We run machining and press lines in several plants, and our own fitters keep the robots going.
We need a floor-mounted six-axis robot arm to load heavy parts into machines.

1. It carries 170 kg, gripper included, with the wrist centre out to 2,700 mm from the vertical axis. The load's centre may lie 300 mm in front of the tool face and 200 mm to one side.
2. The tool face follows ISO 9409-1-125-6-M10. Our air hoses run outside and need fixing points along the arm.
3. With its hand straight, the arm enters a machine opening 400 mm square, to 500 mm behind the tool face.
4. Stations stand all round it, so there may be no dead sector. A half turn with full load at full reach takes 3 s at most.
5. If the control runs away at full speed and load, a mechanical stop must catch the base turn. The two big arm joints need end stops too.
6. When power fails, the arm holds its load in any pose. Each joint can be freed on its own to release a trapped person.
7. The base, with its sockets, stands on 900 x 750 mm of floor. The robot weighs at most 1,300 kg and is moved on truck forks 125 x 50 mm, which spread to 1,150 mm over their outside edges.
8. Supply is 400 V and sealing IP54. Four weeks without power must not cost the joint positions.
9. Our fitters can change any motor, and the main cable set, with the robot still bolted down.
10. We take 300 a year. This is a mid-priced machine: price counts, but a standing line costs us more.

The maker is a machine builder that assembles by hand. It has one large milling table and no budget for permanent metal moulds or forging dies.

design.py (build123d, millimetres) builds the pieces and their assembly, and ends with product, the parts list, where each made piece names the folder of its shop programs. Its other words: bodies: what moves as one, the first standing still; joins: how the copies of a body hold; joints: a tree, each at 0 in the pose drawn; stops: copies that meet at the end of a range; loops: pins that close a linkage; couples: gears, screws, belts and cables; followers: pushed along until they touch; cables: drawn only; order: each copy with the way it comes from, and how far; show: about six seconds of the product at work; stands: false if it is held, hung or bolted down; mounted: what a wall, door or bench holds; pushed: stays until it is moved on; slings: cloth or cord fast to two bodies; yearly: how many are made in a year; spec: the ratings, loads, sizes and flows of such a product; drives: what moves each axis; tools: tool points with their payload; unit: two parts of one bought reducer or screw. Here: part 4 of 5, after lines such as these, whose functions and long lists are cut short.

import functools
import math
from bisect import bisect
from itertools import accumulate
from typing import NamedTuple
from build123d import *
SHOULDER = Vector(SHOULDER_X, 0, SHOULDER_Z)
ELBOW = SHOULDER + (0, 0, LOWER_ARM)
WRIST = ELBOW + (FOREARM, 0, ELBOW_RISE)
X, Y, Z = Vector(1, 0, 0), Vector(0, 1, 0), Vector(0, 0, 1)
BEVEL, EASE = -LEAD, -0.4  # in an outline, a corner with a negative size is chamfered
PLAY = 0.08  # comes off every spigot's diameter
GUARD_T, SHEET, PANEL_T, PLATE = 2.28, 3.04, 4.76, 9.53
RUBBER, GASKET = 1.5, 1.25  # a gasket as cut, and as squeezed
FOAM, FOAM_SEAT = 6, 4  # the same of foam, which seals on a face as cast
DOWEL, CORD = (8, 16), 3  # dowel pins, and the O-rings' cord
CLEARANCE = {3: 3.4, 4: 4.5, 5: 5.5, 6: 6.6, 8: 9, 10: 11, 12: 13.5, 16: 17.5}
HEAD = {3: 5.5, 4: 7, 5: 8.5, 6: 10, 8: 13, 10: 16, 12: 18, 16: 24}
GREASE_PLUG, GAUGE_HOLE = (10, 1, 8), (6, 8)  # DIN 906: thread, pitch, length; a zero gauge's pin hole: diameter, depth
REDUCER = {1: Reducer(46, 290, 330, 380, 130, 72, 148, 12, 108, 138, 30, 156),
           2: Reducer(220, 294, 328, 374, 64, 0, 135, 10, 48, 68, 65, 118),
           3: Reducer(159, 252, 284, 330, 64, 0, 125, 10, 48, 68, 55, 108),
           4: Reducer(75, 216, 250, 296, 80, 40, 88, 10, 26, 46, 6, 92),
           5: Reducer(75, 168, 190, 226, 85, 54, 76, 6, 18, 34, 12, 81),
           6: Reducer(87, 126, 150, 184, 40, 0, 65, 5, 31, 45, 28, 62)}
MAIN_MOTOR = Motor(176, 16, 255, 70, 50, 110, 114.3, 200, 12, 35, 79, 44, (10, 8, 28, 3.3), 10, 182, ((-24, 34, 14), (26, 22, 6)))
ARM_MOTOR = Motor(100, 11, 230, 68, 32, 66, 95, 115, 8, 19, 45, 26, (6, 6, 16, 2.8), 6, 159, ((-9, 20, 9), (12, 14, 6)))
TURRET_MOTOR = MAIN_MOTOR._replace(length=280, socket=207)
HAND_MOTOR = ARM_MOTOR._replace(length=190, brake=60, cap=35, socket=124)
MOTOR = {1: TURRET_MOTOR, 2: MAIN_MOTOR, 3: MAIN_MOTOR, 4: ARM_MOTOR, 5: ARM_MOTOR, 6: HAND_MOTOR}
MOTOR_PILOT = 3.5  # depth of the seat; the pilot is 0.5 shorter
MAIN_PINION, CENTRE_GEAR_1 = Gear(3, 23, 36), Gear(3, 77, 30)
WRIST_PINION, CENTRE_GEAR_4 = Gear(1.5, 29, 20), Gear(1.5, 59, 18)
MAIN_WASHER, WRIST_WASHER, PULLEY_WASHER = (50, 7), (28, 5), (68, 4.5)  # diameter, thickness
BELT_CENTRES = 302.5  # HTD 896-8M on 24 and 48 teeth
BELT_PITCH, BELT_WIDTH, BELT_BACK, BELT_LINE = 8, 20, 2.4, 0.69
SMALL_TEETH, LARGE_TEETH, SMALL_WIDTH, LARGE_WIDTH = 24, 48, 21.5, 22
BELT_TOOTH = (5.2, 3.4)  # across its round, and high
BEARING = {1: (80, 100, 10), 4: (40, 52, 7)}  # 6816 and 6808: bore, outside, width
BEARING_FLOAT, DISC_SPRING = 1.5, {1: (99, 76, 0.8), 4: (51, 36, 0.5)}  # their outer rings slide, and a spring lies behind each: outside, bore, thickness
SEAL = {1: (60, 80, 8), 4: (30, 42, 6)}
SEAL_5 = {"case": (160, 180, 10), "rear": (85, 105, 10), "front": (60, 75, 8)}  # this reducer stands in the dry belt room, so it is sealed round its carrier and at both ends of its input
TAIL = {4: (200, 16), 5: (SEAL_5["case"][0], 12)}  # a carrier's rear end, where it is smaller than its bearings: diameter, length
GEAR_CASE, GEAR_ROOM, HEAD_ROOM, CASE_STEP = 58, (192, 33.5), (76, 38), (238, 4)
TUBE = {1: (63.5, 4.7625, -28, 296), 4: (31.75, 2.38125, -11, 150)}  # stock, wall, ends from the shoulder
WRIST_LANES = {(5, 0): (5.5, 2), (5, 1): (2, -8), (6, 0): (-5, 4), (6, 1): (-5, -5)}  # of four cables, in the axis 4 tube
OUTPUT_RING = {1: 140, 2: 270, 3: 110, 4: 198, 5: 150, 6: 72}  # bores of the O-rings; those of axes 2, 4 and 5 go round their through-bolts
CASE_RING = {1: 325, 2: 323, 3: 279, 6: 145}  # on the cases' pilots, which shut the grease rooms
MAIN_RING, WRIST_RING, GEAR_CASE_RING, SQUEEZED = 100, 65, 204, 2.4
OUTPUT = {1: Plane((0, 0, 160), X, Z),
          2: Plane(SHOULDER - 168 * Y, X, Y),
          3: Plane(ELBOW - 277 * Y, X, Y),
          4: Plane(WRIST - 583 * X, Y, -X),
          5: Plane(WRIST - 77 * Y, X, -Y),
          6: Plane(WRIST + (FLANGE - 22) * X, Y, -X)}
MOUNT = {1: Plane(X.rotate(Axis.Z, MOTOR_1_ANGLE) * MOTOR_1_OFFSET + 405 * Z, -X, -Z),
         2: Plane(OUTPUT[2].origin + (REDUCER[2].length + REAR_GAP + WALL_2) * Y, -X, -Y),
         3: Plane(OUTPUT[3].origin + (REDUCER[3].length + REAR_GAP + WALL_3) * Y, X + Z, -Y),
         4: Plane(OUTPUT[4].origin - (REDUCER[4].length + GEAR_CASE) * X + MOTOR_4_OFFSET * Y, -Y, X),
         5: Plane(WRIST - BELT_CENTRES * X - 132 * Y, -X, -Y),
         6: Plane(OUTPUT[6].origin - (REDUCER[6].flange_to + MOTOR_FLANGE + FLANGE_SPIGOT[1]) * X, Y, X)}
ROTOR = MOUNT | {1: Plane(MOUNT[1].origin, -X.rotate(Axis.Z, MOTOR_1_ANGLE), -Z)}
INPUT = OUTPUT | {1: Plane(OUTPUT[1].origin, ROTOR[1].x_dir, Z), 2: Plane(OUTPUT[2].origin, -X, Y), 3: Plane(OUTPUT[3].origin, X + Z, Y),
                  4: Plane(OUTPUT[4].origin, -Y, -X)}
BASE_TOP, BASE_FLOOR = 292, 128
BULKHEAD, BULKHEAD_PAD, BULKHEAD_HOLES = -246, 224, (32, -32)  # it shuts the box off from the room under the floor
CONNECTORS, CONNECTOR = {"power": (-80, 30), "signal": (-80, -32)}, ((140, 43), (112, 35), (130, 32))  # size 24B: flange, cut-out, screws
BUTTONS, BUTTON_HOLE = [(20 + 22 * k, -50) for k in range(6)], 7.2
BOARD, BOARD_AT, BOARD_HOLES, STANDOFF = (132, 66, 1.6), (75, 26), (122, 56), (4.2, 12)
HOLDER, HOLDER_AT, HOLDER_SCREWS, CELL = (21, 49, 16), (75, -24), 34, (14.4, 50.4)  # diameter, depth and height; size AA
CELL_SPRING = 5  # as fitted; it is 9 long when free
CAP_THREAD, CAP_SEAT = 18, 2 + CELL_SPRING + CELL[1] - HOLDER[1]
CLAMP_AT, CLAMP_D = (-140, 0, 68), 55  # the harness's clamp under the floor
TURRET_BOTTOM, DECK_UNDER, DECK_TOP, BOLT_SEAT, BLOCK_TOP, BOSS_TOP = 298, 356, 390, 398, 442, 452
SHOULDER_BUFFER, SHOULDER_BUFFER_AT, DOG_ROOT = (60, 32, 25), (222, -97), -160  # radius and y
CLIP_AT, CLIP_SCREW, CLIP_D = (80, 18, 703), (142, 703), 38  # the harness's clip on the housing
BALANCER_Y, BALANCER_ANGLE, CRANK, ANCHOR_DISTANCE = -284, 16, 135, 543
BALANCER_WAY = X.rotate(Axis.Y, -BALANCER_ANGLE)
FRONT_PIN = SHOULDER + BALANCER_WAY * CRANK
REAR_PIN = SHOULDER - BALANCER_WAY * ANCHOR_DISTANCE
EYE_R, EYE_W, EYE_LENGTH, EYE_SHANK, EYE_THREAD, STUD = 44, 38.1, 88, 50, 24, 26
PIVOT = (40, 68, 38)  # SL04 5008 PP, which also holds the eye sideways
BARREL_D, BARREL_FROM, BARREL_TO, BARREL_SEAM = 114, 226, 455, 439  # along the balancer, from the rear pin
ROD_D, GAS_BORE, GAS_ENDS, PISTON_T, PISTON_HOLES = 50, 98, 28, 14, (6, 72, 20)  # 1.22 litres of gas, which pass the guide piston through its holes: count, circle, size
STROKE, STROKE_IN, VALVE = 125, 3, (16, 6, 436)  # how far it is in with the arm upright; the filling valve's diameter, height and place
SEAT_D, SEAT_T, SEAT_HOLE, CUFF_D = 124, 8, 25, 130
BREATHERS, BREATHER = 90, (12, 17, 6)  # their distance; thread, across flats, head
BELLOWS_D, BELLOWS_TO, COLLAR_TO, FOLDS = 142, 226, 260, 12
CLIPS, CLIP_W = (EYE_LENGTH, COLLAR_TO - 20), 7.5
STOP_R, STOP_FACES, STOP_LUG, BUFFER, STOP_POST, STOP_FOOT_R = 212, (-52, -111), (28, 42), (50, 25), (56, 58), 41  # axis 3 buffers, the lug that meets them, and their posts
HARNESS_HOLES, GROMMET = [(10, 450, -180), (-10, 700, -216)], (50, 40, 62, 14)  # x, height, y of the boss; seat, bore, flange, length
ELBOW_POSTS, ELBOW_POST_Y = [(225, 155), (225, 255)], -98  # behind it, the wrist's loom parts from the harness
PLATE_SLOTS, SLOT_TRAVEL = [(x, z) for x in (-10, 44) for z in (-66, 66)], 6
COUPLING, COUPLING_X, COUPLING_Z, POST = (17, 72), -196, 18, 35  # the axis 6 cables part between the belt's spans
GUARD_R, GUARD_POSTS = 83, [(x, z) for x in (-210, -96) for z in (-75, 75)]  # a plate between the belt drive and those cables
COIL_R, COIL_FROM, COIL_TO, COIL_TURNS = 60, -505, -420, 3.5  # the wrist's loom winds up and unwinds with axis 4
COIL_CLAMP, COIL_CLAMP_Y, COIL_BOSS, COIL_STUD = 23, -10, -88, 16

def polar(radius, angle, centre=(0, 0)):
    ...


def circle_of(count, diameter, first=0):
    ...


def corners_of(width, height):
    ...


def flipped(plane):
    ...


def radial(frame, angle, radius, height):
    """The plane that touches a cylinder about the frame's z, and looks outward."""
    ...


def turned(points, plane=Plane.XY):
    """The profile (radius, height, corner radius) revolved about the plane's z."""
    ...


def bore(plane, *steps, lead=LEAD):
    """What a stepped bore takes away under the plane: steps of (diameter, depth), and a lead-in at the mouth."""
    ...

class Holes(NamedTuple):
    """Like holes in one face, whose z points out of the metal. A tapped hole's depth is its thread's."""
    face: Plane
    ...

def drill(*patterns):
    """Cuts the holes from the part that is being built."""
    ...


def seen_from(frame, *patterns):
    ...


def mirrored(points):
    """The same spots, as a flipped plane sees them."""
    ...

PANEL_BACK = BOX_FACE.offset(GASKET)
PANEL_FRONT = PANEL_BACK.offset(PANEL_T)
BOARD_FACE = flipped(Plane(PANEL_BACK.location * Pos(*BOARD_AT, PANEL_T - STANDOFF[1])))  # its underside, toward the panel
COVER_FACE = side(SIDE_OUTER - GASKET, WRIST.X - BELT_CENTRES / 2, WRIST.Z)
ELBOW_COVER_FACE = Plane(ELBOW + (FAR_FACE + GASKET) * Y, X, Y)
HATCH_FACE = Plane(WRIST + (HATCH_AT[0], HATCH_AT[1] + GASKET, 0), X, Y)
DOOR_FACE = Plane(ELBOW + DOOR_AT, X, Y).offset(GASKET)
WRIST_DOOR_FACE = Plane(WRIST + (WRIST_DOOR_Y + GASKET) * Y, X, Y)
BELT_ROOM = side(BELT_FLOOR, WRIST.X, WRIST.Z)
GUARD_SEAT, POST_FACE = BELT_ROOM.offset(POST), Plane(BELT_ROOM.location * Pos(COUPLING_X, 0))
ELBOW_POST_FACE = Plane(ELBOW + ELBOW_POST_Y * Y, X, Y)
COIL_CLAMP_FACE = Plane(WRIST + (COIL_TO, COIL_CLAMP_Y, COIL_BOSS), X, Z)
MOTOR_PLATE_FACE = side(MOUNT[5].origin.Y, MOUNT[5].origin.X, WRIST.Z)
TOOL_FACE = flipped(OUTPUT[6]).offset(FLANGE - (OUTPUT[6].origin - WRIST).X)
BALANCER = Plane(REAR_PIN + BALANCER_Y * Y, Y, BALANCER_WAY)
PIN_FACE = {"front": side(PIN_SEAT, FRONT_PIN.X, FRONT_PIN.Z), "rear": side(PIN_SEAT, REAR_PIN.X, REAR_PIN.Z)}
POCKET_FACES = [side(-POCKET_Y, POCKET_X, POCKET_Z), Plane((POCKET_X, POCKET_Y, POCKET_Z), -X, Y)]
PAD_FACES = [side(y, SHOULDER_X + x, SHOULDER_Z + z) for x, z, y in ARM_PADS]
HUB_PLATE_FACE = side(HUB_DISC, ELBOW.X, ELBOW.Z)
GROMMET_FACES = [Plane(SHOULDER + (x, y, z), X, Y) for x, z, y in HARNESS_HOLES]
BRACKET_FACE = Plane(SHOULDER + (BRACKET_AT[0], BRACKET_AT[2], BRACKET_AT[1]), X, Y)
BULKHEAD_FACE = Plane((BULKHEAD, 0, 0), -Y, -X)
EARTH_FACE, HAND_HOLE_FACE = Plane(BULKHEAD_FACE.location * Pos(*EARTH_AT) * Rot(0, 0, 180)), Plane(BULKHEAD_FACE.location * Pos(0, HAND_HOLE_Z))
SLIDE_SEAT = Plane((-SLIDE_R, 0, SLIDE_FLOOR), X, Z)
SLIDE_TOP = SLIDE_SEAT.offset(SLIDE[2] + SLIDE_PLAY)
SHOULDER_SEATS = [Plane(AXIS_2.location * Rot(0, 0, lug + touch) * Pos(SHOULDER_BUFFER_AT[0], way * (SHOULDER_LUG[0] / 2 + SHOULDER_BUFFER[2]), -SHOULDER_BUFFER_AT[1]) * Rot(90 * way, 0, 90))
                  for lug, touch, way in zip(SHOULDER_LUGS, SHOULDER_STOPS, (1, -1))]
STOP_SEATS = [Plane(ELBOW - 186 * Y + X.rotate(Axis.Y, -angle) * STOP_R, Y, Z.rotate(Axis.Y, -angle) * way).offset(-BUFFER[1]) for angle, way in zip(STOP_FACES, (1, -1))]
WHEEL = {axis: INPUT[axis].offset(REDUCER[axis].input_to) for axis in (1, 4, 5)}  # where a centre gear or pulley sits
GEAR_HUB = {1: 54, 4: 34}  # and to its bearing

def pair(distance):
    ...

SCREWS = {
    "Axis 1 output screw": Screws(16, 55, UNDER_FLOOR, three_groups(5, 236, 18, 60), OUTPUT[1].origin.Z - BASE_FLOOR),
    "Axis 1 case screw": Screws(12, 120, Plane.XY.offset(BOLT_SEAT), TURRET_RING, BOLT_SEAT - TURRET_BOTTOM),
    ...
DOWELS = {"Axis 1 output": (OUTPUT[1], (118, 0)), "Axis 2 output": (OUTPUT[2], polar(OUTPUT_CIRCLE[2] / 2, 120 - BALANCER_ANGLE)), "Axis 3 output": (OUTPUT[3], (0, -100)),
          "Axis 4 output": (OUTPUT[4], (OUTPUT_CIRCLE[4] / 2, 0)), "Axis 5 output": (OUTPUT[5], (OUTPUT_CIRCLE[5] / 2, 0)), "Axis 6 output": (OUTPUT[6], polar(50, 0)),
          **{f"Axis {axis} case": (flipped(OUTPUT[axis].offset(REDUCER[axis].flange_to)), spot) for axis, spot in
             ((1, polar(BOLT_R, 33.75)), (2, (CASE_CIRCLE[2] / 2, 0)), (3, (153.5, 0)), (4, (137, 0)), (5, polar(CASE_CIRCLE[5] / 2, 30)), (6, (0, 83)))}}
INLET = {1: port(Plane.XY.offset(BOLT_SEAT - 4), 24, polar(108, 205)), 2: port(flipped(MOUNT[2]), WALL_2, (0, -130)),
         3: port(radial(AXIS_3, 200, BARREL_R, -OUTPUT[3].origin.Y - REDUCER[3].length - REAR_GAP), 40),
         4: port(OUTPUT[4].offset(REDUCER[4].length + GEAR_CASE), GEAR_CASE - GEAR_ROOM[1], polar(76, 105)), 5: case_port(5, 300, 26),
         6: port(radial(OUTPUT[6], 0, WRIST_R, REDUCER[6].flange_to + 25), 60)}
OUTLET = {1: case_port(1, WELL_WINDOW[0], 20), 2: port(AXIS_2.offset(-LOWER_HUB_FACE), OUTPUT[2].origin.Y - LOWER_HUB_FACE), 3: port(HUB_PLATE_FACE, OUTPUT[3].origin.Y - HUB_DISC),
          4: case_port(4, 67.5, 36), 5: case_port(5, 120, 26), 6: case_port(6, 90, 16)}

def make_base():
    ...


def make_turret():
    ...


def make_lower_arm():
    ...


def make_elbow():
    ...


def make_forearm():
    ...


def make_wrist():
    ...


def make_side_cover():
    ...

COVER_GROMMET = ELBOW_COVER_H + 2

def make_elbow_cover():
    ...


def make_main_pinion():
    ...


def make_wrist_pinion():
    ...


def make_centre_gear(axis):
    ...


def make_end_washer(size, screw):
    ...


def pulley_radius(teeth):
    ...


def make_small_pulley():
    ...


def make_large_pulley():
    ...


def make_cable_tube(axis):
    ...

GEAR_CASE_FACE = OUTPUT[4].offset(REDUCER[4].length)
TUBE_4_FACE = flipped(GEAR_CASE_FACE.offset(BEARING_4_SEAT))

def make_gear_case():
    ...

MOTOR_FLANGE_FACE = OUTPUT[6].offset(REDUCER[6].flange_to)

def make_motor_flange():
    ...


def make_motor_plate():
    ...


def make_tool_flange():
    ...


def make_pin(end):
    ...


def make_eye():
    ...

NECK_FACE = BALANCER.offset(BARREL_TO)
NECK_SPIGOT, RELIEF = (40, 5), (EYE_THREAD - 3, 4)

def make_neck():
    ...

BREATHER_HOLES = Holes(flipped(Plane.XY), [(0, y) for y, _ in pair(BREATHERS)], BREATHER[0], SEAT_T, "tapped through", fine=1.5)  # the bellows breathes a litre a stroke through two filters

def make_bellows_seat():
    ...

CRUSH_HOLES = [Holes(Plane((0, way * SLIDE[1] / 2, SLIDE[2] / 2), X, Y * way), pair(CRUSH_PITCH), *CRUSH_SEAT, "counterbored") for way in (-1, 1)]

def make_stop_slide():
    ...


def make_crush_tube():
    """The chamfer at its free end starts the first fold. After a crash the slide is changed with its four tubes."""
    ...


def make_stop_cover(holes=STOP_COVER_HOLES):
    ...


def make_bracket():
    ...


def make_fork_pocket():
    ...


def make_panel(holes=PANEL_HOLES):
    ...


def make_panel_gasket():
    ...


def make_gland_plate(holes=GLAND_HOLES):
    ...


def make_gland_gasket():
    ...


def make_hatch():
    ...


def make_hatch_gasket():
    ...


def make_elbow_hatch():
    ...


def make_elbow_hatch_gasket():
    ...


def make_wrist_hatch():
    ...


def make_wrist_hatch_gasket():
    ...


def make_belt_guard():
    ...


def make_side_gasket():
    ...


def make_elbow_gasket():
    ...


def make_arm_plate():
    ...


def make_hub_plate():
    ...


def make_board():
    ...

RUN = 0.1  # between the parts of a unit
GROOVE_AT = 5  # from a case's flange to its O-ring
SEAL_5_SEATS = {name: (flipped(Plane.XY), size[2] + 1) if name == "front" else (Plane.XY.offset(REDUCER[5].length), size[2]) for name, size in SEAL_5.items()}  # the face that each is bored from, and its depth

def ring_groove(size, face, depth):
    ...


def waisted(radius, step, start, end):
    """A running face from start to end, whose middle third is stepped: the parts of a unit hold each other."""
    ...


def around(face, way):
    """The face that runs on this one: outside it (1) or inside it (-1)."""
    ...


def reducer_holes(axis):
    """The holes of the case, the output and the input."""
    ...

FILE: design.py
def make_reducer(axis):
    """Case, output and input. The case's bearings and seal carry the output."""
    r, (case_holes, output_holes, input_holes) = REDUCER[axis], reducer_holes(axis)
    tail, short = TAIL.get(axis, (r.output, 0))
    outer, spigot = waisted((r.output - PLAY) / 2, -4, r.nose, r.length - short), (r.case - PLAY) / 2
    inner = waisted(r.bore / 2, 2, r.input_from, min(r.input_to, r.length))
    stepped = [((tail - PLAY) / 2, r.length - short), ((tail - PLAY) / 2, r.length)] * (short > 0)
    rear = [(spigot, r.length - CASE_STEP[1], BEVEL), ((CASE_STEP[0] - PLAY) / 2, r.length - CASE_STEP[1]), ((CASE_STEP[0] - PLAY) / 2, r.length, EASE)] if axis == 4 else [(spigot, r.length, BEVEL)]
    lip = [(tail / 2 + RUN, r.length), (tail / 2 + RUN, r.length - short + RUN), (outer[0][0] + RUN, r.length - short + RUN)] * (short > 0)
    seats = {name: bore(face, (SEAL_5[name][1], depth), lead=0.5) for name, (face, depth) in SEAL_5_SEATS.items() if axis == 5}
    with BuildPart() as case:
        add(turned([(spigot, r.nose, BEVEL), (spigot, r.flange_from), (r.flange / 2, r.flange_from, BEVEL), (r.flange / 2, r.flange_to, BEVEL), (spigot, r.flange_to), *rear, *lip, *around(outer, 1)[::-1]]))
        if seats:
            add(seats["case"], mode=Mode.SUBTRACT)
        if axis in CASE_RING:
            with BuildSketch(Plane.XY.offset(r.flange_to + GROOVE_AT)):
                Circle(r.case / 2)
                Circle(r.case / 2 - SQUEEZED, mode=Mode.SUBTRACT)
            extrude(amount=(CORD + 1) / 2, both=True, mode=Mode.SUBTRACT)
        drill(*case_holes)
    with BuildPart() as output:
        mouth = r.hollow / 2 or 0
        throat = SEAL_5["front"][0] / 2 + 2 if seats else mouth
        add(turned([(throat, 0), (outer[0][0], 0, BEVEL), *outer[1:], *stepped, (inner[0][0], r.length), *inner[-2:0:-1], (inner[0][0], r.input_from - 1), (throat, r.input_from - 1)]))
        if seats:
            add([seats["rear"], seats["front"]], mode=Mode.SUBTRACT)
        add(ring_groove(OUTPUT_RING[axis], flipped(Plane.XY), SQUEEZED), mode=Mode.SUBTRACT)
        drill(*output_holes)
    with BuildPart() as driven:
        face = around(inner, -1)
        nose = [(mouth, 1, EASE), (SEAL_5["front"][0] / 2, 1, BEVEL), (SEAL_5["front"][0] / 2, r.input_from)] if seats else [(mouth, r.input_from)]
        add(turned([*nose, *face[:-1], (face[0][0], r.input_to, EASE), (mouth, r.input_to, EASE if r.hollow else 0)]))
        if r.hollow:
            drill(*input_holes)
        else:  # the reducer comes with its own input gear, whose keyed bore takes the motor's shaft; its teeth aren't drawn
            motor = MOTOR[axis]
            depth = motor.shaft_length - motor.shoulder + 1
            add(bore(Plane.XY.offset(r.input_to), (motor.shaft + 0.02, depth)), mode=Mode.SUBTRACT)
            with Locations((0, 0, r.input_to)):
                Box(motor.shaft / 2 + motor.key[3], motor.key[0], depth, align=(Align.MIN, Align.CENTER, Align.MAX), mode=Mode.SUBTRACT)
    return case.part, output.part, driven.part


def rotor_profile(motor):
    neck, core, stator_end = motor.shaft / 2 + 3, round(0.27 * motor.frame), motor.cap + motor.brake - motor.length
    return [(neck, -motor.flange - 8), (core, -motor.flange - 8), (core, stator_end + 10), (neck, stator_end + 10), (neck, motor.cap - motor.length), (5, motor.cap - motor.length), (5, 15 - motor.length), (0, 15 - motor.length)]


def is_main(motor):
    return motor.frame == MAIN_MOTOR.frame


def brake_size(motor):
    return round(0.88 * motor.frame)


def socket_faces(motor):
    """The root of the power and of the encoder socket."""
    return [Plane((brake_size(motor) / 2, across, -motor.socket), Z, X) for across, _, _ in motor.leads]


def socket_length(motor):
    return 14 if is_main(motor) else 8


def key_place(motor):
    return Pos(motor.shaft / 2 + motor.key[3] - 0.3, 0, (motor.shoulder + motor.shaft_length) / 2) * Rot(0, 90, 0)


def shaft_hole(motor):
    return Holes(Plane.XY.offset(motor.shaft_length), [(0, 0)], motor.end_screw, 2.2 * motor.end_screw, "tapped")


def make_key(motor):  # DIN 6885 A
    with BuildPart() as key:
        with BuildSketch():
            SlotOverall(motor.key[2], motor.key[0])
        extrude(amount=-motor.key[1])
    return key.part


@functools.cache
def make_motor(motor):
    """Stator, rotor, brake and encoder."""
    profile, pilot = rotor_profile(motor), MOTOR_PILOT - 0.5
    stator_end, brake_end, neck = motor.cap + motor.brake - motor.length, motor.cap - motor.length, profile[0][0]
    room = turned([(0, pilot), (neck + RUN, pilot), *((r and r + RUN, z + RUN * (1 if k < 2 else -1)) for k, (r, z) in enumerate(profile))])
    screws = circle_of(4, motor.circle, 45)
    with BuildSketch() as flange:
        Rectangle(motor.frame, motor.frame)
        Circle(motor.circle / 2 + motor.screw + 0.5, mode=Mode.INTERSECT)
    with BuildSketch() as frame:
        add(flange.sketch)
        with Locations(*(Vector(*spot) * 1.15 for spot in screws)):
            RectangleRounded(*[HEAD[motor.screw] + 6 + 0.21 * motor.circle] * 2, motor.screw, mode=Mode.SUBTRACT)
        with PolarLocations(motor.frame / 2, 4):  # cooling grooves
            with GridLocations(0, motor.frame / 9, 1, 5):
                Rectangle(motor.frame / 25, motor.frame / 25, mode=Mode.SUBTRACT)
    with BuildPart() as stator:
        extrude(flange.sketch, -motor.flange)
        extrude(frame.sketch, stator_end)
        add(turned([(0, 0), ((motor.pilot - PLAY) / 2, 0), ((motor.pilot - PLAY) / 2, pilot, EASE), (0, pilot)]))
        add([room, ring_groove(MAIN_RING if is_main(motor) else WRIST_RING, Plane.XY.offset(pilot), SQUEEZED - 0.5)], mode=Mode.SUBTRACT)
        drill(Holes(Plane.XY, screws, CLEARANCE[motor.screw], motor.flange))
    with BuildPart() as rotor:
        shaft = (motor.shaft - 0.02) / 2
        add(turned([(0, motor.shaft_length), (shaft, motor.shaft_length, BEVEL), (shaft, motor.shoulder), (neck, motor.shoulder), *profile]))
        add(key_place(motor) * make_key(motor), mode=Mode.SUBTRACT)
        drill(shaft_hole(motor))
    with BuildPart() as brake:
        with BuildSketch(Plane.XY.offset(stator_end)):
            RectangleRounded(brake_size(motor), brake_size(motor), 0.3 * motor.frame)
        extrude(amount=-motor.brake)
        for face, (_, plug, _) in zip(socket_faces(motor), motor.leads):
            radius, length = plug / 2 - 3, socket_length(motor)
            add(turned([(0, -4), (radius, -4), (radius, length, EASE), (radius - 1.5, length), (radius - 1.5, 1), (0, 1)], face))
            with Locations(face * Pos(radius - 1.7, 0, length / 2)):  # the socket's key
                Box(1.6, 1.5, length - 1)
        add(room, mode=Mode.SUBTRACT)
    with BuildPart() as encoder:
        add(turned([(0, brake_end), (motor.cap_d / 2, brake_end), (motor.cap_d / 2 - 2, -motor.length, 6), (0, -motor.length)]))
        add(room, mode=Mode.SUBTRACT)
    return stator.part, rotor.part, brake.part, encoder.part


PLUG_NUT, PLUG_BEND, PLUG_TAIL, PLUG_LENGTH = 24, 42, 44, 30
HAND_BEND, HAND_TAIL = 21, 16


def make_plug(motor, lead):
    """A keyed plug with its coupling nut; on the main motors and on that of axis 6 it is angled, toward its own x."""
    (_, plug, cable), seat = motor.leads[lead], socket_length(motor)
    r, body = plug / 2, plug / 2 - 2
    with BuildPart() as piece:
        nut = [(0, seat), (r - 3, seat), (r - 3, 1, EASE), (r, 1, EASE)]
        if is_main(motor):
            add(turned([*nut, (r, PLUG_NUT, BEVEL), (body, PLUG_NUT), (body, PLUG_BEND + body, 5), (0, PLUG_BEND + body)]))
            add(turned([(0, 0), (body - 2, 0), (body - 2, PLUG_TAIL - 12), (cable / 2 + 2, PLUG_TAIL), (0, PLUG_TAIL)], Plane((0, 0, PLUG_BEND), Y, X)))
        elif motor == HAND_MOTOR:
            add(turned([*nut, (r, 13, EASE), (r - 1, 13), (r - 1, HAND_BEND + r, 3), (0, HAND_BEND + r)]))
            add(turned([(0, 0), (body - 0.5, 0), (body - 0.5, HAND_TAIL - 4), (cable / 2 + 1, HAND_TAIL), (0, HAND_TAIL)], Plane((0, 0, HAND_BEND), Y, X)))
        else:
            add(turned([*nut, (r, 13, EASE), (r - 1, 13), (r - 1, PLUG_LENGTH - 8), (cable / 2 + 1.5, PLUG_LENGTH), (0, PLUG_LENGTH)]))
    return piece.part


def make_bearing(size, rings):
    """Inner and outer ring; the rolling row is drawn as a rib on the inner one"""
    inside, outside, width = size[0] / 2, size[1] / 2, size[2]
    track = waisted(inside + rings, outside - inside - 2 * rings, 0, width)
    with BuildPart() as inner:
        add(turned([(inside, 0, -0.3), *track, (inside, width, -0.3)]))
    with BuildPart() as outer:
        shoulder = outside - rings - 1
        add(turned([(outside, 0, -0.3), (outside, width, -0.3), *((max(r, shoulder), z) for r, z in around(track, 1)[::-1])]))
    return inner.part, outer.part


def make_disc_spring(size):
    """It is drawn 0.2 into the bearing's outer ring."""
    outside, inside, thick = size[0] / 2, size[1] / 2, size[2]
    with BuildPart() as spring:
        add(turned([(outside, -0.2), (outside, thick - 0.2), (inside, BEARING_FLOAT), (inside, BEARING_FLOAT - thick)]))
    return spring.part


def make_seal(size):
    """A rotary shaft seal, DIN 3760, with its lip drawn onto the shaft."""
    inside, outside, width = size[0] / 2, size[1] / 2, size[2]
    with BuildPart() as seal:
        add(turned([(outside, 0, EASE), (outside, width), (inside + 1, width), (inside - 0.2, 2), (inside + 0.8, 0.8), (inside + 2.2, 0.8), (inside + 2.2, width - 1.5), (outside - 1.5, width - 1.5), (outside - 1.5, 0)]))
    return seal.part


BELT_FROM = 1


def make_belt():
    """About axis 5, with the small pulley on +x. The teeth that lie in the pulleys aren't drawn"""
    large, small = pulley_radius(LARGE_TEETH), pulley_radius(SMALL_TEETH)
    lean = math.degrees(math.acos((large - small) / BELT_CENTRES))

    def loop(grow):
        ends = [polar(large + grow, lean), polar(large + grow, -lean), polar(small + grow, -lean, (BELT_CENTRES, 0)), polar(small + grow, lean, (BELT_CENTRES, 0))]
        return Face(Wire([Edge.make_three_point_arc(ends[0], (-large - grow, 0), ends[1]), Edge.make_line(ends[1], ends[2]),
                          Edge.make_three_point_arc(ends[2], (BELT_CENTRES + small + grow, 0), ends[3]), Edge.make_line(ends[3], ends[0])]))

    with BuildPart() as belt:
        with BuildSketch(Plane.XY.offset(BELT_FROM)):
            add(loop(BELT_BACK))
            add(loop(0.02), mode=Mode.SUBTRACT)
            with Locations(*(polar(BELT_PITCH * k, way * (lean - 90), polar(large + BELT_TOOTH[0] / 2 - BELT_TOOTH[1], way * lean)) for way in (1, -1) for k in range(4, 36))):
                Circle(BELT_TOOTH[0] / 2)
        extrude(amount=BELT_WIDTH)
    return belt.part


ROD_FROM = EYE_LENGTH + SEAT_T


def make_gas_spring():
    """Rod and barrel, from the rear pin."""
    guide, floor, r, wall = BARREL_FROM + GAS_ENDS, BARREL_TO - GAS_ENDS, ROD_D / 2, GAS_BORE / 2
    piston, (count, circle, hole) = guide + STROKE_IN, PISTON_HOLES
    with BuildPart() as rod:
        add(turned([(0, EYE_LENGTH - STUD), (EYE_THREAD / 2, EYE_LENGTH - STUD, -1.5), (EYE_THREAD / 2, ROD_FROM), (r, ROD_FROM, BEVEL), (r, piston), (wall - RUN, piston), (wall - RUN, piston + PISTON_T), (0, piston + PISTON_T)]))
        drill(Holes(Plane.XY.offset(piston + PISTON_T), circle_of(count, circle), hole, PISTON_T))
    with BuildPart() as barrel:
        add(turned([(r + RUN, BARREL_FROM), (BARREL_D / 2, BARREL_FROM, -2), (BARREL_D / 2, BARREL_TO, BEVEL), (0, BARREL_TO), (0, floor), (wall, floor), (wall, guide), (r + RUN, guide)]))
        with BuildSketch(Plane.XY.offset(BARREL_SEAM)):  # the seam of its end cap
            Circle(BARREL_D / 2)
            Circle(BARREL_D / 2 - 1.5, mode=Mode.SUBTRACT)
        extrude(amount=2, mode=Mode.SUBTRACT)
        valve = radial(Plane.XY, 180, BARREL_D / 2, VALVE[2])
        add(turned([(0, -4), (VALVE[0] / 2, -4), (VALVE[0] / 2, VALVE[1], BEVEL), (0, VALVE[1])], valve))
        with BuildSketch(valve.offset(VALVE[1])):
            RegularPolygon(3, 6, major_radius=False)
        extrude(amount=-4, mode=Mode.SUBTRACT)
        add(bore(Plane.XY.offset(BARREL_TO), (NECK_SPIGOT[0], NECK_SPIGOT[1] + 1)), mode=Mode.SUBTRACT)
        drill(*BARREL_HOLES)
    return rod.part, barrel.part


BARREL_HOLES = seen_from(BALANCER, SCREWS["Neck screw"].tapped())


def make_bellows():
    """One cuff takes the seat's rim in a groove, and the other grips the barrel."""
    wall, crest, root, pitch = 0.8, BELLOWS_D / 2, BARREL_D / 2 + 4, (BELLOWS_TO - ROD_FROM) / FOLDS
    folds = [(root if k % 2 == 0 else crest, ROD_FROM + 1 + k * (pitch - 0.1) / 2) for k in range(1, 2 * FOLDS + 1)]
    lip, bed = SEAT_D / 2 - 0.8, [(CUFF_D / 2 + 1, CLIPS[1]), (CUFF_D / 2, CLIPS[1]), (CUFF_D / 2, CLIPS[1] + CLIP_W), (CUFF_D / 2 + 1, CLIPS[1] + CLIP_W)]
    outside = [(CUFF_D / 2, EYE_LENGTH - 2), (CUFF_D / 2, ROD_FROM + 1), *folds, (CUFF_D / 2 + 1, BELLOWS_TO + 1), *bed, (CUFF_D / 2 + 1, COLLAR_TO, EASE)]
    inside = [(lip, EYE_LENGTH - 2), (lip, EYE_LENGTH), (SEAT_D / 2, EYE_LENGTH), (SEAT_D / 2, ROD_FROM), (lip, ROD_FROM), (lip, ROD_FROM + 1), *((r - 2 * wall, z) for r, z in folds), (BARREL_D / 2, BELLOWS_TO + 1), (BARREL_D / 2, COLLAR_TO)]
    with BuildPart() as bellows:
        add(turned(outside + inside[::-1]))
    return bellows.part


def make_hose_clip():
    with BuildPart() as clip:
        add(make_ring(CUFF_D, CUFF_D + 1.6, CLIP_W))
        with Locations((0, CUFF_D / 2 + 4.5, CLIP_W / 2)):
            Box(22, 8, CLIP_W)
            Cylinder(3, 34, rotation=(0, 90, 0))
    return clip.part


def make_buffer():
    with BuildPart() as buffer:
        add(turned([(0, -15), (6, -15, -0.6), (6, 0), (BUFFER[0] / 2, 0), (BUFFER[0] / 2, BUFFER[1], 4), (0, BUFFER[1])]))
    return buffer.part


def make_shoulder_buffer():
    bolts = SCREWS["Front buffer screw"]
    with BuildPart() as buffer:
        with BuildSketch():
            RectangleRounded(*SHOULDER_BUFFER[:2], 4)
        extrude(amount=SHOULDER_BUFFER[2])
        drill(*seen_from(SHOULDER_SEATS[0], bolts.clear(), bolts.sunk(SHOULDER_BUFFER[2] - bolts.grip)))
    return buffer.part


def make_breather():
    """Its sintered disc is drawn as a hole"""
    thread, flats, head = BREATHER
    with BuildPart() as breather:
        with BuildSketch():
            RegularPolygon(flats / 2, 6, major_radius=False)
        extrude(amount=head)
        add(turned([(0, 1 - SEAT_T), (thread / 2, 1 - SEAT_T, -0.6), (thread / 2, 0), (0, 0)]))
        drill(Holes(Plane.XY.offset(head), [(0, 0)], 7, head + SEAT_T))
    return breather.part


def barbs(radius, start, end, bite=1):
    """Three ribs that bite into a bore of this radius, on a rubber plug that goes in toward start."""
    step = (end - start) / 4
    return [point for k in range(3) for point in ((radius - 0.2, start + k * step), (radius + bite, start + (k + 0.8) * step))] + [(radius - 0.2, start + 3 * step), (radius - 0.2, end)]


def make_grommet():
    """It is split, and grips each of its cables in a hole of its own; the holes are drawn as one"""
    seat, inside, flange, length = GROMMET
    with BuildPart() as grommet:
        add(turned([(inside / 2, 4 - length, 1), *barbs(seat / 2, 4 - length, 0), (flange / 2, 0), (flange / 2, 4, 2), (inside / 2, 4, 3)]))
    return grommet.part


def make_tube_insert():
    """It grips four cables at the front end of the axis 4 tube, which stands still with the elbow: they don't twist in it."""
    stock, wall, _, end = TUBE[4]
    with BuildPart() as insert:
        add(turned([(0, end - 16), *barbs(stock / 2 - wall, end - 16, end), (SEAL[4][0] / 2 - 0.3, end), (SEAL[4][0] / 2 - 0.3, end + 3), (0, end + 3)]))
        drill(*(Holes(Plane.XY.offset(end + 3), [lane], MOTOR[axis].leads[lead][2], 19) for (axis, lead), lane in WRIST_LANES.items()))
    return insert.part


def make_harness_clamp():
    """A lined pipe clamp that hangs on its M8 stud."""
    drop = BASE_FLOOR - CLAMP_AT[2]
    with BuildPart() as clamp:
        with BuildSketch():
            RegularPolygon(6.5, 6, major_radius=False)
        extrude(amount=drop - CLAMP_D / 2 - 1)
        add(turned([(0, -12), (4, -12, -0.6), (4, 0), (0, 0)]))
        with BuildSketch(Plane.YZ):
            with Locations((0, drop)):
                Circle(CLAMP_D / 2 + 4)
                Rectangle(CLAMP_D + 30, 6)
                Circle(CLAMP_D / 2, mode=Mode.SUBTRACT)
        extrude(amount=10, both=True)
    return clamp.part


def make_coil_clamp():
    """A lined pipe clamp on its M8 stud."""
    height = -COIL_R - COIL_BOSS
    with BuildPart() as clamp:
        with BuildSketch():
            RegularPolygon(6.5, 6, major_radius=False)
        extrude(amount=height - COIL_CLAMP / 2 - 1)
        with BuildSketch(Plane.XZ):
            with Locations((0, height)):
                Circle(COIL_CLAMP / 2 + 3)
                Circle(COIL_CLAMP / 2, mode=Mode.SUBTRACT)
        extrude(amount=8, both=True)
        add(turned([(0, -COIL_STUD), (4, -COIL_STUD, -0.6), (4, 0), (0, 0)]))
    return clamp.part


COUPLING_HEIGHT = POST + 7


def make_post():
    with BuildPart() as post:
        with BuildSketch():
            RegularPolygon(5, 6, major_radius=False)
        extrude(amount=POST)
        add(turned([(0, -10), (3, -10, -0.6), (3, 0), (0, 0)]))
        drill(POST_HOLE)
    return post.part


POST_HOLE = Holes(Plane.XY.offset(POST), [(0, 0)], 6, 12, "tapped")


def make_twin_clip():
    with BuildPart() as clip:
        with BuildSketch(Plane.YZ):
            with Locations((0, POST + 0.75)):
                Rectangle(2 * COUPLING_Z, 1.5)
            with Locations(*((y, COUPLING_HEIGHT) for y, _ in pair(2 * COUPLING_Z))):
                Circle(COUPLING[0] / 2 + 1.5)
                Circle(COUPLING[0] / 2, mode=Mode.SUBTRACT)
        extrude(amount=8, both=True)
        drill(SCREWS["Coupling screw"].clear().seen_from(POST_FACE))
    return clip.part


def make_coupling():
    """A keyed plug and socket, screwed together."""
    radius, half = COUPLING[0] / 2, COUPLING[1] / 2
    with BuildPart() as coupling:
        add(turned([(0, -half), (6, -half), (radius - 1, 8 - half), (radius - 1, -10), (radius, -10, EASE), (radius, 24, EASE), (radius - 1, 24), (radius - 1, half - 8), (6, half), (0, half)], Plane.YZ))
    return coupling.part


def make_clip():
    """A cushioned P-clip, on the face that it is screwed to, about its screw."""
    across, high = CLIP_AT[0] - CLIP_SCREW[0], CLIP_AT[1] - MOUNT[2].origin.Y
    with BuildPart() as clip:
        with BuildSketch(Plane.XZ):
            with Locations((across, high)):
                Circle(high)
            Polygon((across, 0), (10, 0), (10, 3), (across, 3), align=None)
            with Locations((across, high)):
                Circle(CLIP_D / 2, mode=Mode.SUBTRACT)
        extrude(amount=10, both=True)
        drill(Holes(Plane.XY.offset(3), [(0, 0)], CLEARANCE[8], 3))
    return clip.part


def make_connector():
    """A bulkhead housing with a coding pin and locking lever. Its frame takes six modules, one on each motor's cable; they are drawn as one insert"""
    flange, opening, screws = CONNECTOR
    length = flange[0] - 20
    with BuildPart() as connector:
        for size, start, height in ((flange, 0, 4), ((length, flange[1]), 4, 25), ((opening[0] - 6, opening[1] - 2), -18, 18)):
            with BuildSketch(Plane.XY.offset(start)):
                RectangleRounded(*size, 4)
            extrude(amount=height)
        with BuildSketch(Plane.XY.offset(29)):
            RectangleRounded(length - 8, flange[1] - 8, 2)
            RectangleRounded(length - 26, flange[1] - 16, 1, mode=Mode.SUBTRACT)
            with Locations((length / 2 - 9, 8)):
                Circle(2, mode=Mode.SUBTRACT)
        extrude(amount=-14, mode=Mode.SUBTRACT)
        with BuildSketch(Plane.XY.offset(16)):
            with Locations((0, 6)):
                RectangleRounded(length + 2, flange[1] + 2, 3)
            RectangleRounded(length - 2, flange[1] - 2, 3, mode=Mode.SUBTRACT)
        extrude(amount=8)
        drill(Holes(Plane.XY.offset(4), corners_of(*screws), CLEARANCE[4], 4))
    return connector.part


def make_cell():
    with BuildPart() as cell:
        add(turned([(0, CAP_SEAT - CELL[1]), (CELL[0] / 2, CAP_SEAT - CELL[1]), (CELL[0] / 2, CAP_SEAT), (0, CAP_SEAT)]))
    return cell.part


def make_cell_spring():
    """The minus contact, which presses the cell against the cap's. Its coils are drawn as a plain cone"""
    floor = CAP_SEAT - CELL[1] - CELL_SPRING
    with BuildPart() as spring:
        add(turned([(6.6, floor), (7.2, floor), (3.6, floor + CELL_SPRING + 0.3), (3, floor + CELL_SPRING + 0.3)]))
    return spring.part


def make_holder():
    """The cell is changed from outside, with the controller on. The strip from the cap's contact to the plus lead isn't drawn"""
    diameter, depth, height = HOLDER
    with BuildPart() as holder:
        add(turned([(0, -depth), (diameter / 2, -depth, BEVEL), (diameter / 2, height), (0, height)]))
        with BuildSketch():
            SlotOverall(HOLDER_SCREWS + 12, diameter + 5)
        extrude(amount=3)
        add(bore(Plane.XY.offset(height), (CAP_THREAD, height - CAP_SEAT + 2), (CELL[0] + 0.5, height - CAP_SEAT + CELL[1] + CELL_SPRING), lead=0), mode=Mode.SUBTRACT)
        drill(Holes(Plane.XY.offset(3), pair(HOLDER_SCREWS), CLEARANCE[3], 3))
    return holder.part


def make_battery_cap():
    with BuildPart() as cap:
        add(turned([(0, CAP_SEAT), (CAP_THREAD / 2, CAP_SEAT, EASE), (CAP_THREAD / 2, HOLDER[2]), (12, HOLDER[2]), (12, HOLDER[2] + 8, -1.5), (0, HOLDER[2] + 8)]))
        with Locations((0, 0, HOLDER[2] + 8)):
            Box(24, 2, 5, mode=Mode.SUBTRACT)
    return cap.part


def make_earth_lug():
    with BuildPart() as lug:
        with BuildSketch():
            Circle(6)
            Rectangle(20, 6, align=(Align.MAX, Align.CENTER))
            Circle(CLEARANCE[6] / 2, mode=Mode.SUBTRACT)
        extrude(amount=1)
        with Locations((-16, 0, 3)):
            Cylinder(2.8, 10, rotation=(0, 90, 0))
    return lug.part


def make_push_button():
    with BuildPart() as button:
        add(turned([(0, -14), (4.75, -14), (4.75, -PANEL_T), (3.5, -PANEL_T), (3.5, 3), (2, 3), (2, 8), (0, 8)]))
        with Locations((-2.5, 0, -16.5), (2.5, 0, -16.5)):
            Box(1, 0.6, 5.2)
    return button.part


def make_button_nut():
    with BuildPart() as nut:
        with BuildSketch():
            RegularPolygon(5, 6, major_radius=False)
            Circle(3.5, mode=Mode.SUBTRACT)
        extrude(amount=2)
    return nut.part


# ================================================================ standard parts
@functools.cache
def make_screw(standard, d, length):
    key = {3: 2.5, 4: 3, 5: 4, 6: 5, 8: 6, 10: 8, 12: 10, 16: 14}
    smaller = key.get(d - 1) or key.get(d - 2)
    head, (flats, top, depth) = {"ISO4762": ([(d / 2, 0), (HEAD[d] / 2, 0), (HEAD[d] / 2, d, -d / 10), (0, d)], (key[d], d, 0.55 * d)),
                    "ISO7380": ([(d / 2, 0), (0.875 * d, 0), (0.875 * d, 0.15 * d), (0.66 * d, 0.43 * d), (0.38 * d, 0.55 * d), (0, 0.55 * d)], (smaller, 0.55 * d, 0.35 * d)),
                    "ISO10642": ([(d / 2, -0.62 * d), (1.12 * d, 0), (0, 0)], (smaller if d < 8 else 6, 0, 0.42 * d)),
                    "DIN906": ([(d / 2, 0), (0, 0)], (d / 2, 0, 0.4 * d))}[standard]
    with BuildPart() as screw:
        add(turned([(0, -length), (d / 2, -length, -min(0.6, d / 10)), *head]))
        with BuildSketch(Plane.XY.offset(top)):
            RegularPolygon(flats / 2, 6, major_radius=False)
        extrude(amount=-depth, mode=Mode.SUBTRACT)
    return screw.part


def screws(name):
    these = SCREWS[name]
    return [place * make_screw(these.standard, these.size, these.length) for place in these.places()]


def make_ring(inside, outside, height, edge=0):
    """Washers, standoffs and, with no bore, dowel pins."""
    with BuildPart() as ring:
        add(turned([(inside / 2, 0), (outside / 2, 0, edge), (outside / 2, height, edge), (inside / 2, height)]))
    return ring.part


@functools.cache
def make_o_ring(size):
    with BuildPart() as ring:
        Torus((size + CORD) / 2, CORD / 2)
    return ring.part


# ================================================================ assembly
MAIN_AXES, WRIST_AXES = (1, 2, 3), (4, 5, 6)
SWIVEL = {1: (180, 180), 2: (135, 135), 3: (0, 0), 6: (-90, 90)}  # of the angled plugs, power and encoder
EYES = [Plane(REAR_PIN + BALANCER_Y * Y, BALANCER_WAY, Y), Plane(FRONT_PIN + BALANCER_Y * Y, -BALANCER_WAY, Y)]
GROMMET_PLACES = [*GROMMET_FACES, ELBOW_COVER_FACE.offset(COVER_GROMMET), *(Plane(BULKHEAD_FACE.location * Pos(-y, CLAMP_AT[2], PLATE)) for y in BULKHEAD_HOLES)]
BEARING_PLACE = {axis: WHEEL[axis].offset(GEAR_HUB[axis]) for axis in BEARING}
HOLDER_FACE = Plane(PANEL_FRONT.location * Pos(*HOLDER_AT))
TWIN_FACES = [POST_FACE, *(Plane(ELBOW_POST_FACE.location * Pos(*at)) for at in mirrored(ELBOW_POSTS))]  # under the side cover, and two in the elbow
COUPLINGS = [[Plane(face.location * Pos(0, way * COUPLING_Z, COUPLING_HEIGHT)) for face in TWIN_FACES] for way in (1, -1)]  # power, encoder
POST_FACES = [*TWIN_FACES, *(Plane(BELT_ROOM.location * Pos(*at)) for at in GUARD_POSTS)]
CLIP_PLACES = [place * Pos(0, 0, -3) for name in ("Clip screw", "Bracket clip screw") for place in SCREWS[name].places()]
SEAL_PLACE = {1: Plane.XY.offset(BOSS_TOP - SEAL[1][2]), 4: flipped(OUTPUT[4])}
SEAL_5_PLACE = {name: Plane(OUTPUT[5].location * face.offset(-depth).location) for name, (face, depth) in SEAL_5_SEATS.items()}
BELLOWS_SEAT = BALANCER.offset(EYE_LENGTH)


def plug_place(axis, lead):
    motor = MOTOR[axis]
    return MOUNT[axis].location * socket_faces(motor)[lead].location * Rot(0, 0, 180 + SWIVEL.get(axis, (0, 0))[lead])


def case_ring_place(axis):
    return OUTPUT[axis].offset(REDUCER[axis].flange_to + GROOVE_AT)


def gasket_of(cover):
    """The place of a cover's gasket."""
    return cover.offset(-(GASKET + RUBBER) / 2)


def on_shaft(axis, distance=0):
    return ROTOR[axis].offset(MOTOR[axis].shoulder + distance)


if __name__ == "__main__":
    reducer = {axis: make_reducer(axis) for axis in REDUCER}
    turret_motor, main_motor, arm_motor, hand_motor = (make_motor(motor) for motor in (TURRET_MOTOR, MAIN_MOTOR, ARM_MOTOR, HAND_MOTOR))
    main_key, wrist_key, connector = make_key(MAIN_MOTOR), make_key(ARM_MOTOR), make_connector()
    main_plugs, arm_plugs, hand_plugs = ([make_plug(motor, lead) for lead in (0, 1)] for motor in (MAIN_MOTOR, ARM_MOTOR, HAND_MOTOR))
    bearing_1, bearing_4, pivot = make_bearing(BEARING[1], 3), make_bearing(BEARING[4], 2), make_bearing(PIVOT, 4)
    rod, barrel = make_gas_spring()
    eye, pocket, buffer, grommet = make_eye(), make_fork_pocket(), make_buffer(), make_grommet()
    shoulder_buffer, crush_tube, breather = make_shoulder_buffer(), make_crush_tube(), make_breather()
    post, twin_clip, coupling, clip = make_post(), make_twin_clip(), make_coupling(), make_clip()
    button, button_nut, hose_clip = make_push_button(), make_button_nut(), make_hose_clip()
    dowel, washer, standoff = make_ring(0, *DOWEL, BEVEL), make_ring(8.4, 16, 1.6), make_ring(3, *STANDOFF)
    assembly = Compound(children=[
        Pos() * make_base(),  # Base-1
        Pos() * make_turret(),  # Turret-1
        Pos(SHOULDER) * make_lower_arm(),  # Lower arm-1
        Pos(ELBOW) * make_elbow(),  # Elbow housing-1
        Pos(WRIST) * make_forearm(),  # Forearm-1
        Pos(WRIST) * make_wrist(),  # Wrist body-1
        TOOL_FACE * make_tool_flange(),  # Tool flange-1
        *[face * pocket for face in POCKET_FACES],  # Fork pocket
        COVER_FACE * make_side_cover(),  # Side cover-1
        gasket_of(COVER_FACE) * make_side_gasket(),  # Side cover gasket-1
        ELBOW_COVER_FACE * make_elbow_cover(),  # Elbow cover-1
        gasket_of(ELBOW_COVER_FACE) * make_elbow_gasket(),  # Elbow cover gasket-1
        HATCH_FACE * make_hatch(),  # Hatch-1
        gasket_of(HATCH_FACE) * make_hatch_gasket(),  # Hatch gasket-1
        DOOR_FACE * make_elbow_hatch(),  # Elbow hatch-1
        gasket_of(DOOR_FACE) * make_elbow_hatch_gasket(),  # Elbow hatch gasket-1
        WRIST_DOOR_FACE * make_wrist_hatch(),  # Wrist hatch-1
        gasket_of(WRIST_DOOR_FACE) * make_wrist_hatch_gasket(),  # Wrist hatch gasket-1
        GUARD_SEAT * make_belt_guard(),  # Belt guard-1
        BRACKET_FACE * make_bracket(),  # Harness bracket-1
        SLIDE_SEAT * make_stop_slide(),  # Stop slide-1

        SLIDE_TOP * make_stop_cover(),  # Stop cover-1
        *[SLIDE_SEAT.location * place * crush_tube for holes in CRUSH_HOLES for place in holes.places()],  # Crush tube
        BULKHEAD_FACE * make_gland_plate(),  # Gland plate-1
        HAND_HOLE_FACE.offset(-(FOAM + FOAM_SEAT) / 2) * make_gland_gasket(),  # Gland gasket-1
        PAD_FACES[2] * make_arm_plate(),  # Arm plate-1
        HUB_PLATE_FACE * make_hub_plate(),  # Hub plate-1
        OUTPUT[1] * reducer[1][0],  # Axis 1 reducer case-1
        OUTPUT[1] * reducer[1][1],  # Axis 1 reducer output-1
        INPUT[1] * reducer[1][2],  # Axis 1 reducer input-1
        OUTPUT[2] * reducer[2][0],  # Axis 2 reducer case-1
        OUTPUT[2] * reducer[2][1],  # Axis 2 reducer output-1
        INPUT[2] * reducer[2][2],  # Axis 2 reducer input-1
        OUTPUT[3] * reducer[3][0],  # Axis 3 reducer case-1
        OUTPUT[3] * reducer[3][1],  # Axis 3 reducer output-1
        INPUT[3] * reducer[3][2],  # Axis 3 reducer input-1
        OUTPUT[4] * reducer[4][0],  # Axis 4 reducer case-1
        OUTPUT[4] * reducer[4][1],  # Axis 4 reducer output-1
        INPUT[4] * reducer[4][2],  # Axis 4 reducer input-1
        OUTPUT[5] * reducer[5][0],  # Axis 5 reducer case-1
        OUTPUT[5] * reducer[5][1],  # Axis 5 reducer output-1
        INPUT[5] * reducer[5][2],  # Axis 5 reducer input-1
        OUTPUT[6] * reducer[6][0],  # Axis 6 reducer case-1
        OUTPUT[6] * reducer[6][1],  # Axis 6 reducer output-1
        INPUT[6] * reducer[6][2],  # Axis 6 reducer input-1
        MOUNT[1] * turret_motor[0],  # Turret motor stator-1
        ROTOR[1] * turret_motor[1],  # Turret motor rotor-1
        MOUNT[1] * turret_motor[2],  # Turret motor brake-1
        MOUNT[1] * turret_motor[3],  # Turret motor encoder-1
        *[MOUNT[axis] * main_motor[0] for axis in (2, 3)],  # Main motor stator
        *[ROTOR[axis] * main_motor[1] for axis in (2, 3)],  # Main motor rotor
        *[MOUNT[axis] * main_motor[2] for axis in (2, 3)],  # Main motor brake
        *[MOUNT[axis] * main_motor[3] for axis in (2, 3)],  # Main motor encoder
        *[MOUNT[axis] * arm_motor[0] for axis in (4, 5)],  # Forearm motor stator
        *[ROTOR[axis] * arm_motor[1] for axis in (4, 5)],  # Forearm motor rotor
        *[MOUNT[axis] * arm_motor[2] for axis in (4, 5)],  # Forearm motor brake
        *[MOUNT[axis] * arm_motor[3] for axis in (4, 5)],  # Forearm motor encoder
        MOUNT[6] * hand_motor[0],  # Wrist motor stator-1
        ROTOR[6] * hand_motor[1],  # Wrist motor rotor-1
        MOUNT[6] * hand_motor[2],  # Wrist motor brake-1
        MOUNT[6] * hand_motor[3],  # Wrist motor encoder-1
        *[ROTOR[axis].location * key_place(MAIN_MOTOR) * main_key for axis in MAIN_AXES],  # Main key
        *[ROTOR[axis].location * key_place(ARM_MOTOR) * wrist_key for axis in WRIST_AXES],  # Wrist key
        on_shaft(1) * make_main_pinion(),  # Main pinion-1
        on_shaft(4) * make_wrist_pinion(),  # Wrist pinion-1
        on_shaft(1, MAIN_PINION.width) * make_end_washer(MAIN_WASHER, MAIN_MOTOR.end_screw),  # Main end washer-1
        on_shaft(4, WRIST_PINION.width) * make_end_washer(WRIST_WASHER, ARM_MOTOR.end_screw),  # Wrist end washer-1
        WHEEL[1] * make_centre_gear(1),  # Axis 1 centre gear-1
        WHEEL[4] * make_centre_gear(4),  # Axis 4 centre gear-1
        BEARING_PLACE[1] * bearing_1[0],  # Axis 1 bearing inner ring-1
        BEARING_PLACE[1] * bearing_1[1],  # Axis 1 bearing outer ring-1
        BEARING_PLACE[4] * bearing_4[0],  # Axis 4 bearing inner ring-1
        BEARING_PLACE[4] * bearing_4[1],  # Axis 4 bearing outer ring-1
        BEARING_PLACE[1].offset(BEARING[1][2]) * make_disc_spring(DISC_SPRING[1]),  # Axis 1 disc spring-1
        BEARING_PLACE[4].offset(BEARING[4][2]) * make_disc_spring(DISC_SPRING[4]),  # Axis 4 disc spring-1
        SEAL_PLACE[1] * make_seal(SEAL[1]),  # Axis 1 lip seal-1
        SEAL_PLACE[4] * make_seal(SEAL[4]),  # Axis 4 lip seal-1
        SEAL_5_PLACE["case"] * make_seal(SEAL_5["case"]),  # Axis 5 case seal-1
        SEAL_5_PLACE["rear"] * make_seal(SEAL_5["rear"]),  # Axis 5 rear seal-1
        SEAL_5_PLACE["front"] * make_seal(SEAL_5["front"]),  # Axis 5 front seal-1
        OUTPUT[1] * make_cable_tube(1),  # Axis 1 cable tube-1
        TUBE_4_FACE * make_cable_tube(4),  # Axis 4 cable tube-1
        OUTPUT[5] * make_cable_tube(5),  # Axis 5 cable tube-1
        GEAR_CASE_FACE * make_gear_case(),  # Gear case-1
        MOTOR_FLANGE_FACE * make_motor_flange(),  # Motor flange-1
        MOTOR_PLATE_FACE * make_motor_plate(),  # Motor plate-1
        on_shaft(5) * make_small_pulley(),  # Small pulley-1
        on_shaft(5, SMALL_WIDTH) * make_end_washer(PULLEY_WASHER, ARM_MOTOR.end_screw),  # Pulley washer-1
        WHEEL[5] * make_large_pulley(),  # Large pulley-1
        WHEEL[5].location * Rot(0, 0, 180) * make_belt(),  # Toothed belt-1
        BALANCER * rod,  # Gas spring rod-1
        BALANCER * barrel,  # Gas spring barrel-1
        BELLOWS_SEAT * make_bellows_seat(),  # Bellows seat-1
        *[BELLOWS_SEAT.location * place * breather for place in BREATHER_HOLES.places()],  # Breather
        BALANCER * make_bellows(),  # Bellows-1
        *[BALANCER.offset(at) * hose_clip for at in CLIPS],  # Hose clip
        NECK_FACE * make_neck(),  # Balancer neck-1
        *[place * eye for place in EYES],  # Balancer eye
        *[place.offset(-PIVOT[2] / 2) * pivot[0] for place in EYES],  # Pivot bearing inner ring
        *[place.offset(-PIVOT[2] / 2) * pivot[1] for place in EYES],  # Pivot bearing outer ring
        PIN_FACE["rear"] * make_pin("rear"),  # Rear pin-1
        PIN_FACE["front"] * make_pin("front"),  # Front pin-1
        *[seat * buffer for seat in STOP_SEATS],  # Buffer
        *[seat * shoulder_buffer for seat in SHOULDER_SEATS],  # Shoulder buffer
        PANEL_BACK * make_panel(),  # Connector panel-1
        gasket_of(PANEL_BACK) * make_panel_gasket(),  # Panel gasket-1
        PANEL_FRONT.location * Pos(*CONNECTORS["power"]) * connector,  # Power connector-1
        PANEL_FRONT.location * Pos(*CONNECTORS["signal"]) * connector,  # Signal connector-1
        *[PANEL_FRONT.location * Pos(*at) * button for at in BUTTONS],  # Brake release button
        *[PANEL_FRONT.location * Pos(*at) * button_nut for at in BUTTONS],  # Button nut
        BOARD_FACE * make_board(),  # Brake board-1
        *[BOARD_FACE.location * Pos(*at, -STANDOFF[1]) * standoff for at in corners_of(*BOARD_HOLES)],  # Standoff
        HOLDER_FACE * make_holder(),  # Battery holder-1
        HOLDER_FACE * make_cell_spring(),  # Battery spring-1
        HOLDER_FACE * make_cell(),  # Encoder battery-1
        HOLDER_FACE * make_battery_cap(),  # Battery cap-1
        EARTH_FACE * make_earth_lug(),  # Earth lug-1
        flipped(Plane((*CLAMP_AT[:2], BASE_FLOOR), X, Z)) * make_harness_clamp(),  # Harness clamp-1
        TUBE_4_FACE * make_tube_insert(),  # Tube insert-1
        COIL_CLAMP_FACE * make_coil_clamp(),  # Coil clamp-1
        *[face * post for face in POST_FACES],  # Coupling post
        *[face * twin_clip for face in TWIN_FACES],  # Coupling clip
        *[place * coupling for place in COUPLINGS[0]],  # Power coupling
        *[place * coupling for place in COUPLINGS[1]],  # Encoder coupling
        *[place * clip for place in CLIP_PLACES],  # Harness clip
        *[place * grommet for place in GROMMET_PLACES],  # Grommet
        *[plug_place(axis, 0) * main_plugs[0] for axis in MAIN_AXES],  # Main power plug
        *[plug_place(axis, 1) * main_plugs[1] for axis in MAIN_AXES],  # Main encoder plug
        *[plug_place(axis, 0) * arm_plugs[0] for axis in (4, 5)],  # Wrist power plug
        *[plug_place(axis, 1) * arm_plugs[1] for axis in (4, 5)],  # Wrist encoder plug
        plug_place(6, 0) * hand_plugs[0],  # Axis 6 power plug-1
        plug_place(6, 1) * hand_plugs[1],  # Axis 6 encoder plug-1
        OUTPUT[1].offset(SQUEEZED / 2) * make_o_ring(OUTPUT_RING[1]),  # Axis 1 O-ring-1
        OUTPUT[2].offset(SQUEEZED / 2) * make_o_ring(OUTPUT_RING[2]),  # Axis 2 O-ring-1
        OUTPUT[3].offset(SQUEEZED / 2) * make_o_ring(OUTPUT_RING[3]),  # Axis 3 O-ring-1
        OUTPUT[4].offset(SQUEEZED / 2) * make_o_ring(OUTPUT_RING[4]),  # Axis 4 O-ring-1
        OUTPUT[5].offset(SQUEEZED / 2) * make_o_ring(OUTPUT_RING[5]),  # Axis 5 O-ring-1
        OUTPUT[6].offset(SQUEEZED / 2) * make_o_ring(OUTPUT_RING[6]),  # Axis 6 O-ring-1
        case_ring_place(1) * make_o_ring(CASE_RING[1]),  # Axis 1 case O-ring-1
        case_ring_place(2) * make_o_ring(CASE_RING[2]),  # Axis 2 case O-ring-1
        case_ring_place(3) * make_o_ring(CASE_RING[3]),  # Main case O-ring-1
        GEAR_CASE_FACE.offset(SQUEEZED / 2) * make_o_ring(GEAR_CASE_RING),  # Gear case O-ring-1
        case_ring_place(6) * make_o_ring(CASE_RING[6]),  # Axis 6 case O-ring-1
        *[MOUNT[axis].offset(MOTOR_PILOT - SQUEEZED / 2) * make_o_ring(MAIN_RING) for axis in MAIN_AXES],  # Main motor O-ring
        *[MOUNT[axis].offset(MOTOR_PILOT - SQUEEZED / 2) * make_o_ring(WRIST_RING) for axis in (4, 6)],  # Wrist motor O-ring
        *[face.location * Pos(*spot, -DOWEL[1] / 2) * dowel for face, spot in DOWELS.values()],  # Dowel
        *[ports[axis].places()[0] * make_screw("DIN906", GREASE_PLUG[0], GREASE_PLUG[2]) for ports in (INLET, OUTLET) for axis in ports],  # Grease plug
        *[MOTOR_PLATE_FACE.location * Pos(*at, PLATE) * washer for at in PLATE_SLOTS],  # Washer
        *screws("Axis 1 output screw"),  # Axis 1 output screw
        *screws("Axis 1 case screw"),  # Axis 1 case screw
        *screws("Axis 1 gear screw"),  # Axis 1 gear screw
        *screws("Axis 1 motor screw"),  # Axis 1 motor screw
        *screws("Axis 1 end screw"),  # Axis 1 end screw
        *screws("Axis 2 output screw"),  # Axis 2 output screw
        *screws("Axis 2 case screw"),  # Axis 2 case screw
        *screws("Axis 2 motor screw"),  # Axis 2 motor screw
        *screws("Axis 3 outer screw"),  # Axis 3 outer screw
        *screws("Axis 3 inner screw"),  # Axis 3 inner screw
        *screws("Axis 3 case screw"),  # Axis 3 case screw
        *screws("Axis 3 motor screw"),  # Axis 3 motor screw
        *screws("Axis 4 output screw"),  # Axis 4 output screw
        *screws("Axis 4 case screw"),  # Axis 4 case screw
        *screws("Axis 4 gear screw"),  # Axis 4 gear screw
        *screws("Gear case screw"),  # Gear case screw
        *screws("Axis 4 motor screw"),  # Axis 4 motor screw
        *screws("Axis 4 end screw"),  # Axis 4 end screw
        *screws("Axis 5 output screw"),  # Axis 5 output screw
        *screws("Axis 5 case screw"),  # Axis 5 case screw
        *screws("Pulley screw"),  # Pulley screw
        *screws("Axis 5 motor screw"),  # Axis 5 motor screw
        *screws("Axis 5 end screw"),  # Axis 5 end screw
        *screws("Motor plate screw"),  # Motor plate screw
        *screws("Axis 6 output screw"),  # Axis 6 output screw
        *screws("Axis 6 case screw"),  # Axis 6 case screw
        *screws("Axis 6 motor screw"),  # Axis 6 motor screw
        *screws("Front pin screw"),  # Front pin screw
        *screws("Rear pin screw"),  # Rear pin screw
        *screws("Neck screw"),  # Neck screw
        *screws("Near pocket screw"),  # Near pocket screw
        *screws("Far pocket screw"),  # Far pocket screw
        *screws("Side cover screw"),  # Side cover screw
        *screws("Elbow cover screw"),  # Elbow cover screw
        *screws("Hatch screw"),  # Hatch screw
        *screws("Elbow hatch screw"),  # Elbow hatch screw
        *screws("Coupling screw"),  # Coupling screw
        *screws("Panel screw"),  # Panel screw
        *screws("Connector screw"),  # Connector screw
        *screws("Board screw"),  # Board screw
        *screws("Battery screw"),  # Battery screw
        *screws("Earth screw"),  # Earth screw
        *screws("Arm plate screw"),  # Arm plate screw
        *screws("Hub plate screw"),  # Hub plate screw
        *screws("Clip screw"),  # Clip screw
        *screws("Wrist hatch screw"),  # Wrist hatch screw
        *screws("Elbow coupling screw"),  # Elbow coupling screw
        *screws("Guard screw"),  # Guard screw
        *screws("Stop cover screw"),  # Stop cover screw
        *screws("Gland screw"),  # Gland screw
        *screws("Front buffer screw"),  # Front buffer screw
        *screws("Rear buffer screw"),  # Rear buffer screw
        *screws("Bracket screw"),  # Bracket screw
        *screws("Bracket clip screw"),  # Bracket clip screw
    ])


# ================================================================ cables
def beside(corners, lane):
    """The corners of one cable that keeps its place in a bundle. The lane is its offset at the first corner."""
    lane, spots, moved = Vector(lane), [Vector(corner[1:4]) for corner in corners], []
    ways = [(b - a).normalized() for a, b in zip(spots, spots[1:])]
    for corner, here, come, go in zip(corners, spots, ways[:1] + ways, ways + ways[-1:]):
        shift = lane - come * (lane.dot(come + go) / come.dot(come + go))
        moved.append((corner[0], *(here + shift), *corner[4:]))
        lane = shift - go * shift.dot(go)
    return moved


def cable(d, corners, finish="black rubber"):
    """Straight runs between corners (body, x, y, z), which are bent to four diameters, or to the radius that a corner adds."""
    spots = [Vector(corner[1:4]) for corner in corners]
    ways = [(b - a).normalized() for a, b in zip(spots, spots[1:])]
    halves = [0, *(math.tan(math.radians(a.get_angle(b)) / 2) for a, b in zip(ways, ways[1:])), 0]
    room = [0.94 * (b - a).length / (p + q + 1e-9) for a, b, p, q in zip(spots, spots[1:], halves, halves[1:])]
    through = [[corners[0][0], spots[0], ways[0]]]
    for k, (body, _, _, _, *radius) in enumerate(corners[1:-1], 1):
        reach = halves[k] * min(room[k - 1], room[k], *(radius or [4 * d]))
        through += [[body, spots[k] - ways[k - 1] * reach, ways[k - 1]], [body, spots[k] + ways[k] * reach, ways[k]]] if reach > 2 else [[body, spots[k], ways[k]]]
    return {"d": d, "finish": finish, "through": [*through, [corners[-1][0], spots[-1], ways[-1]]]}


def behind_panel(x, y, depth):
    return ("base", *PANEL_FRONT.from_local_coords((x, y, -depth)))
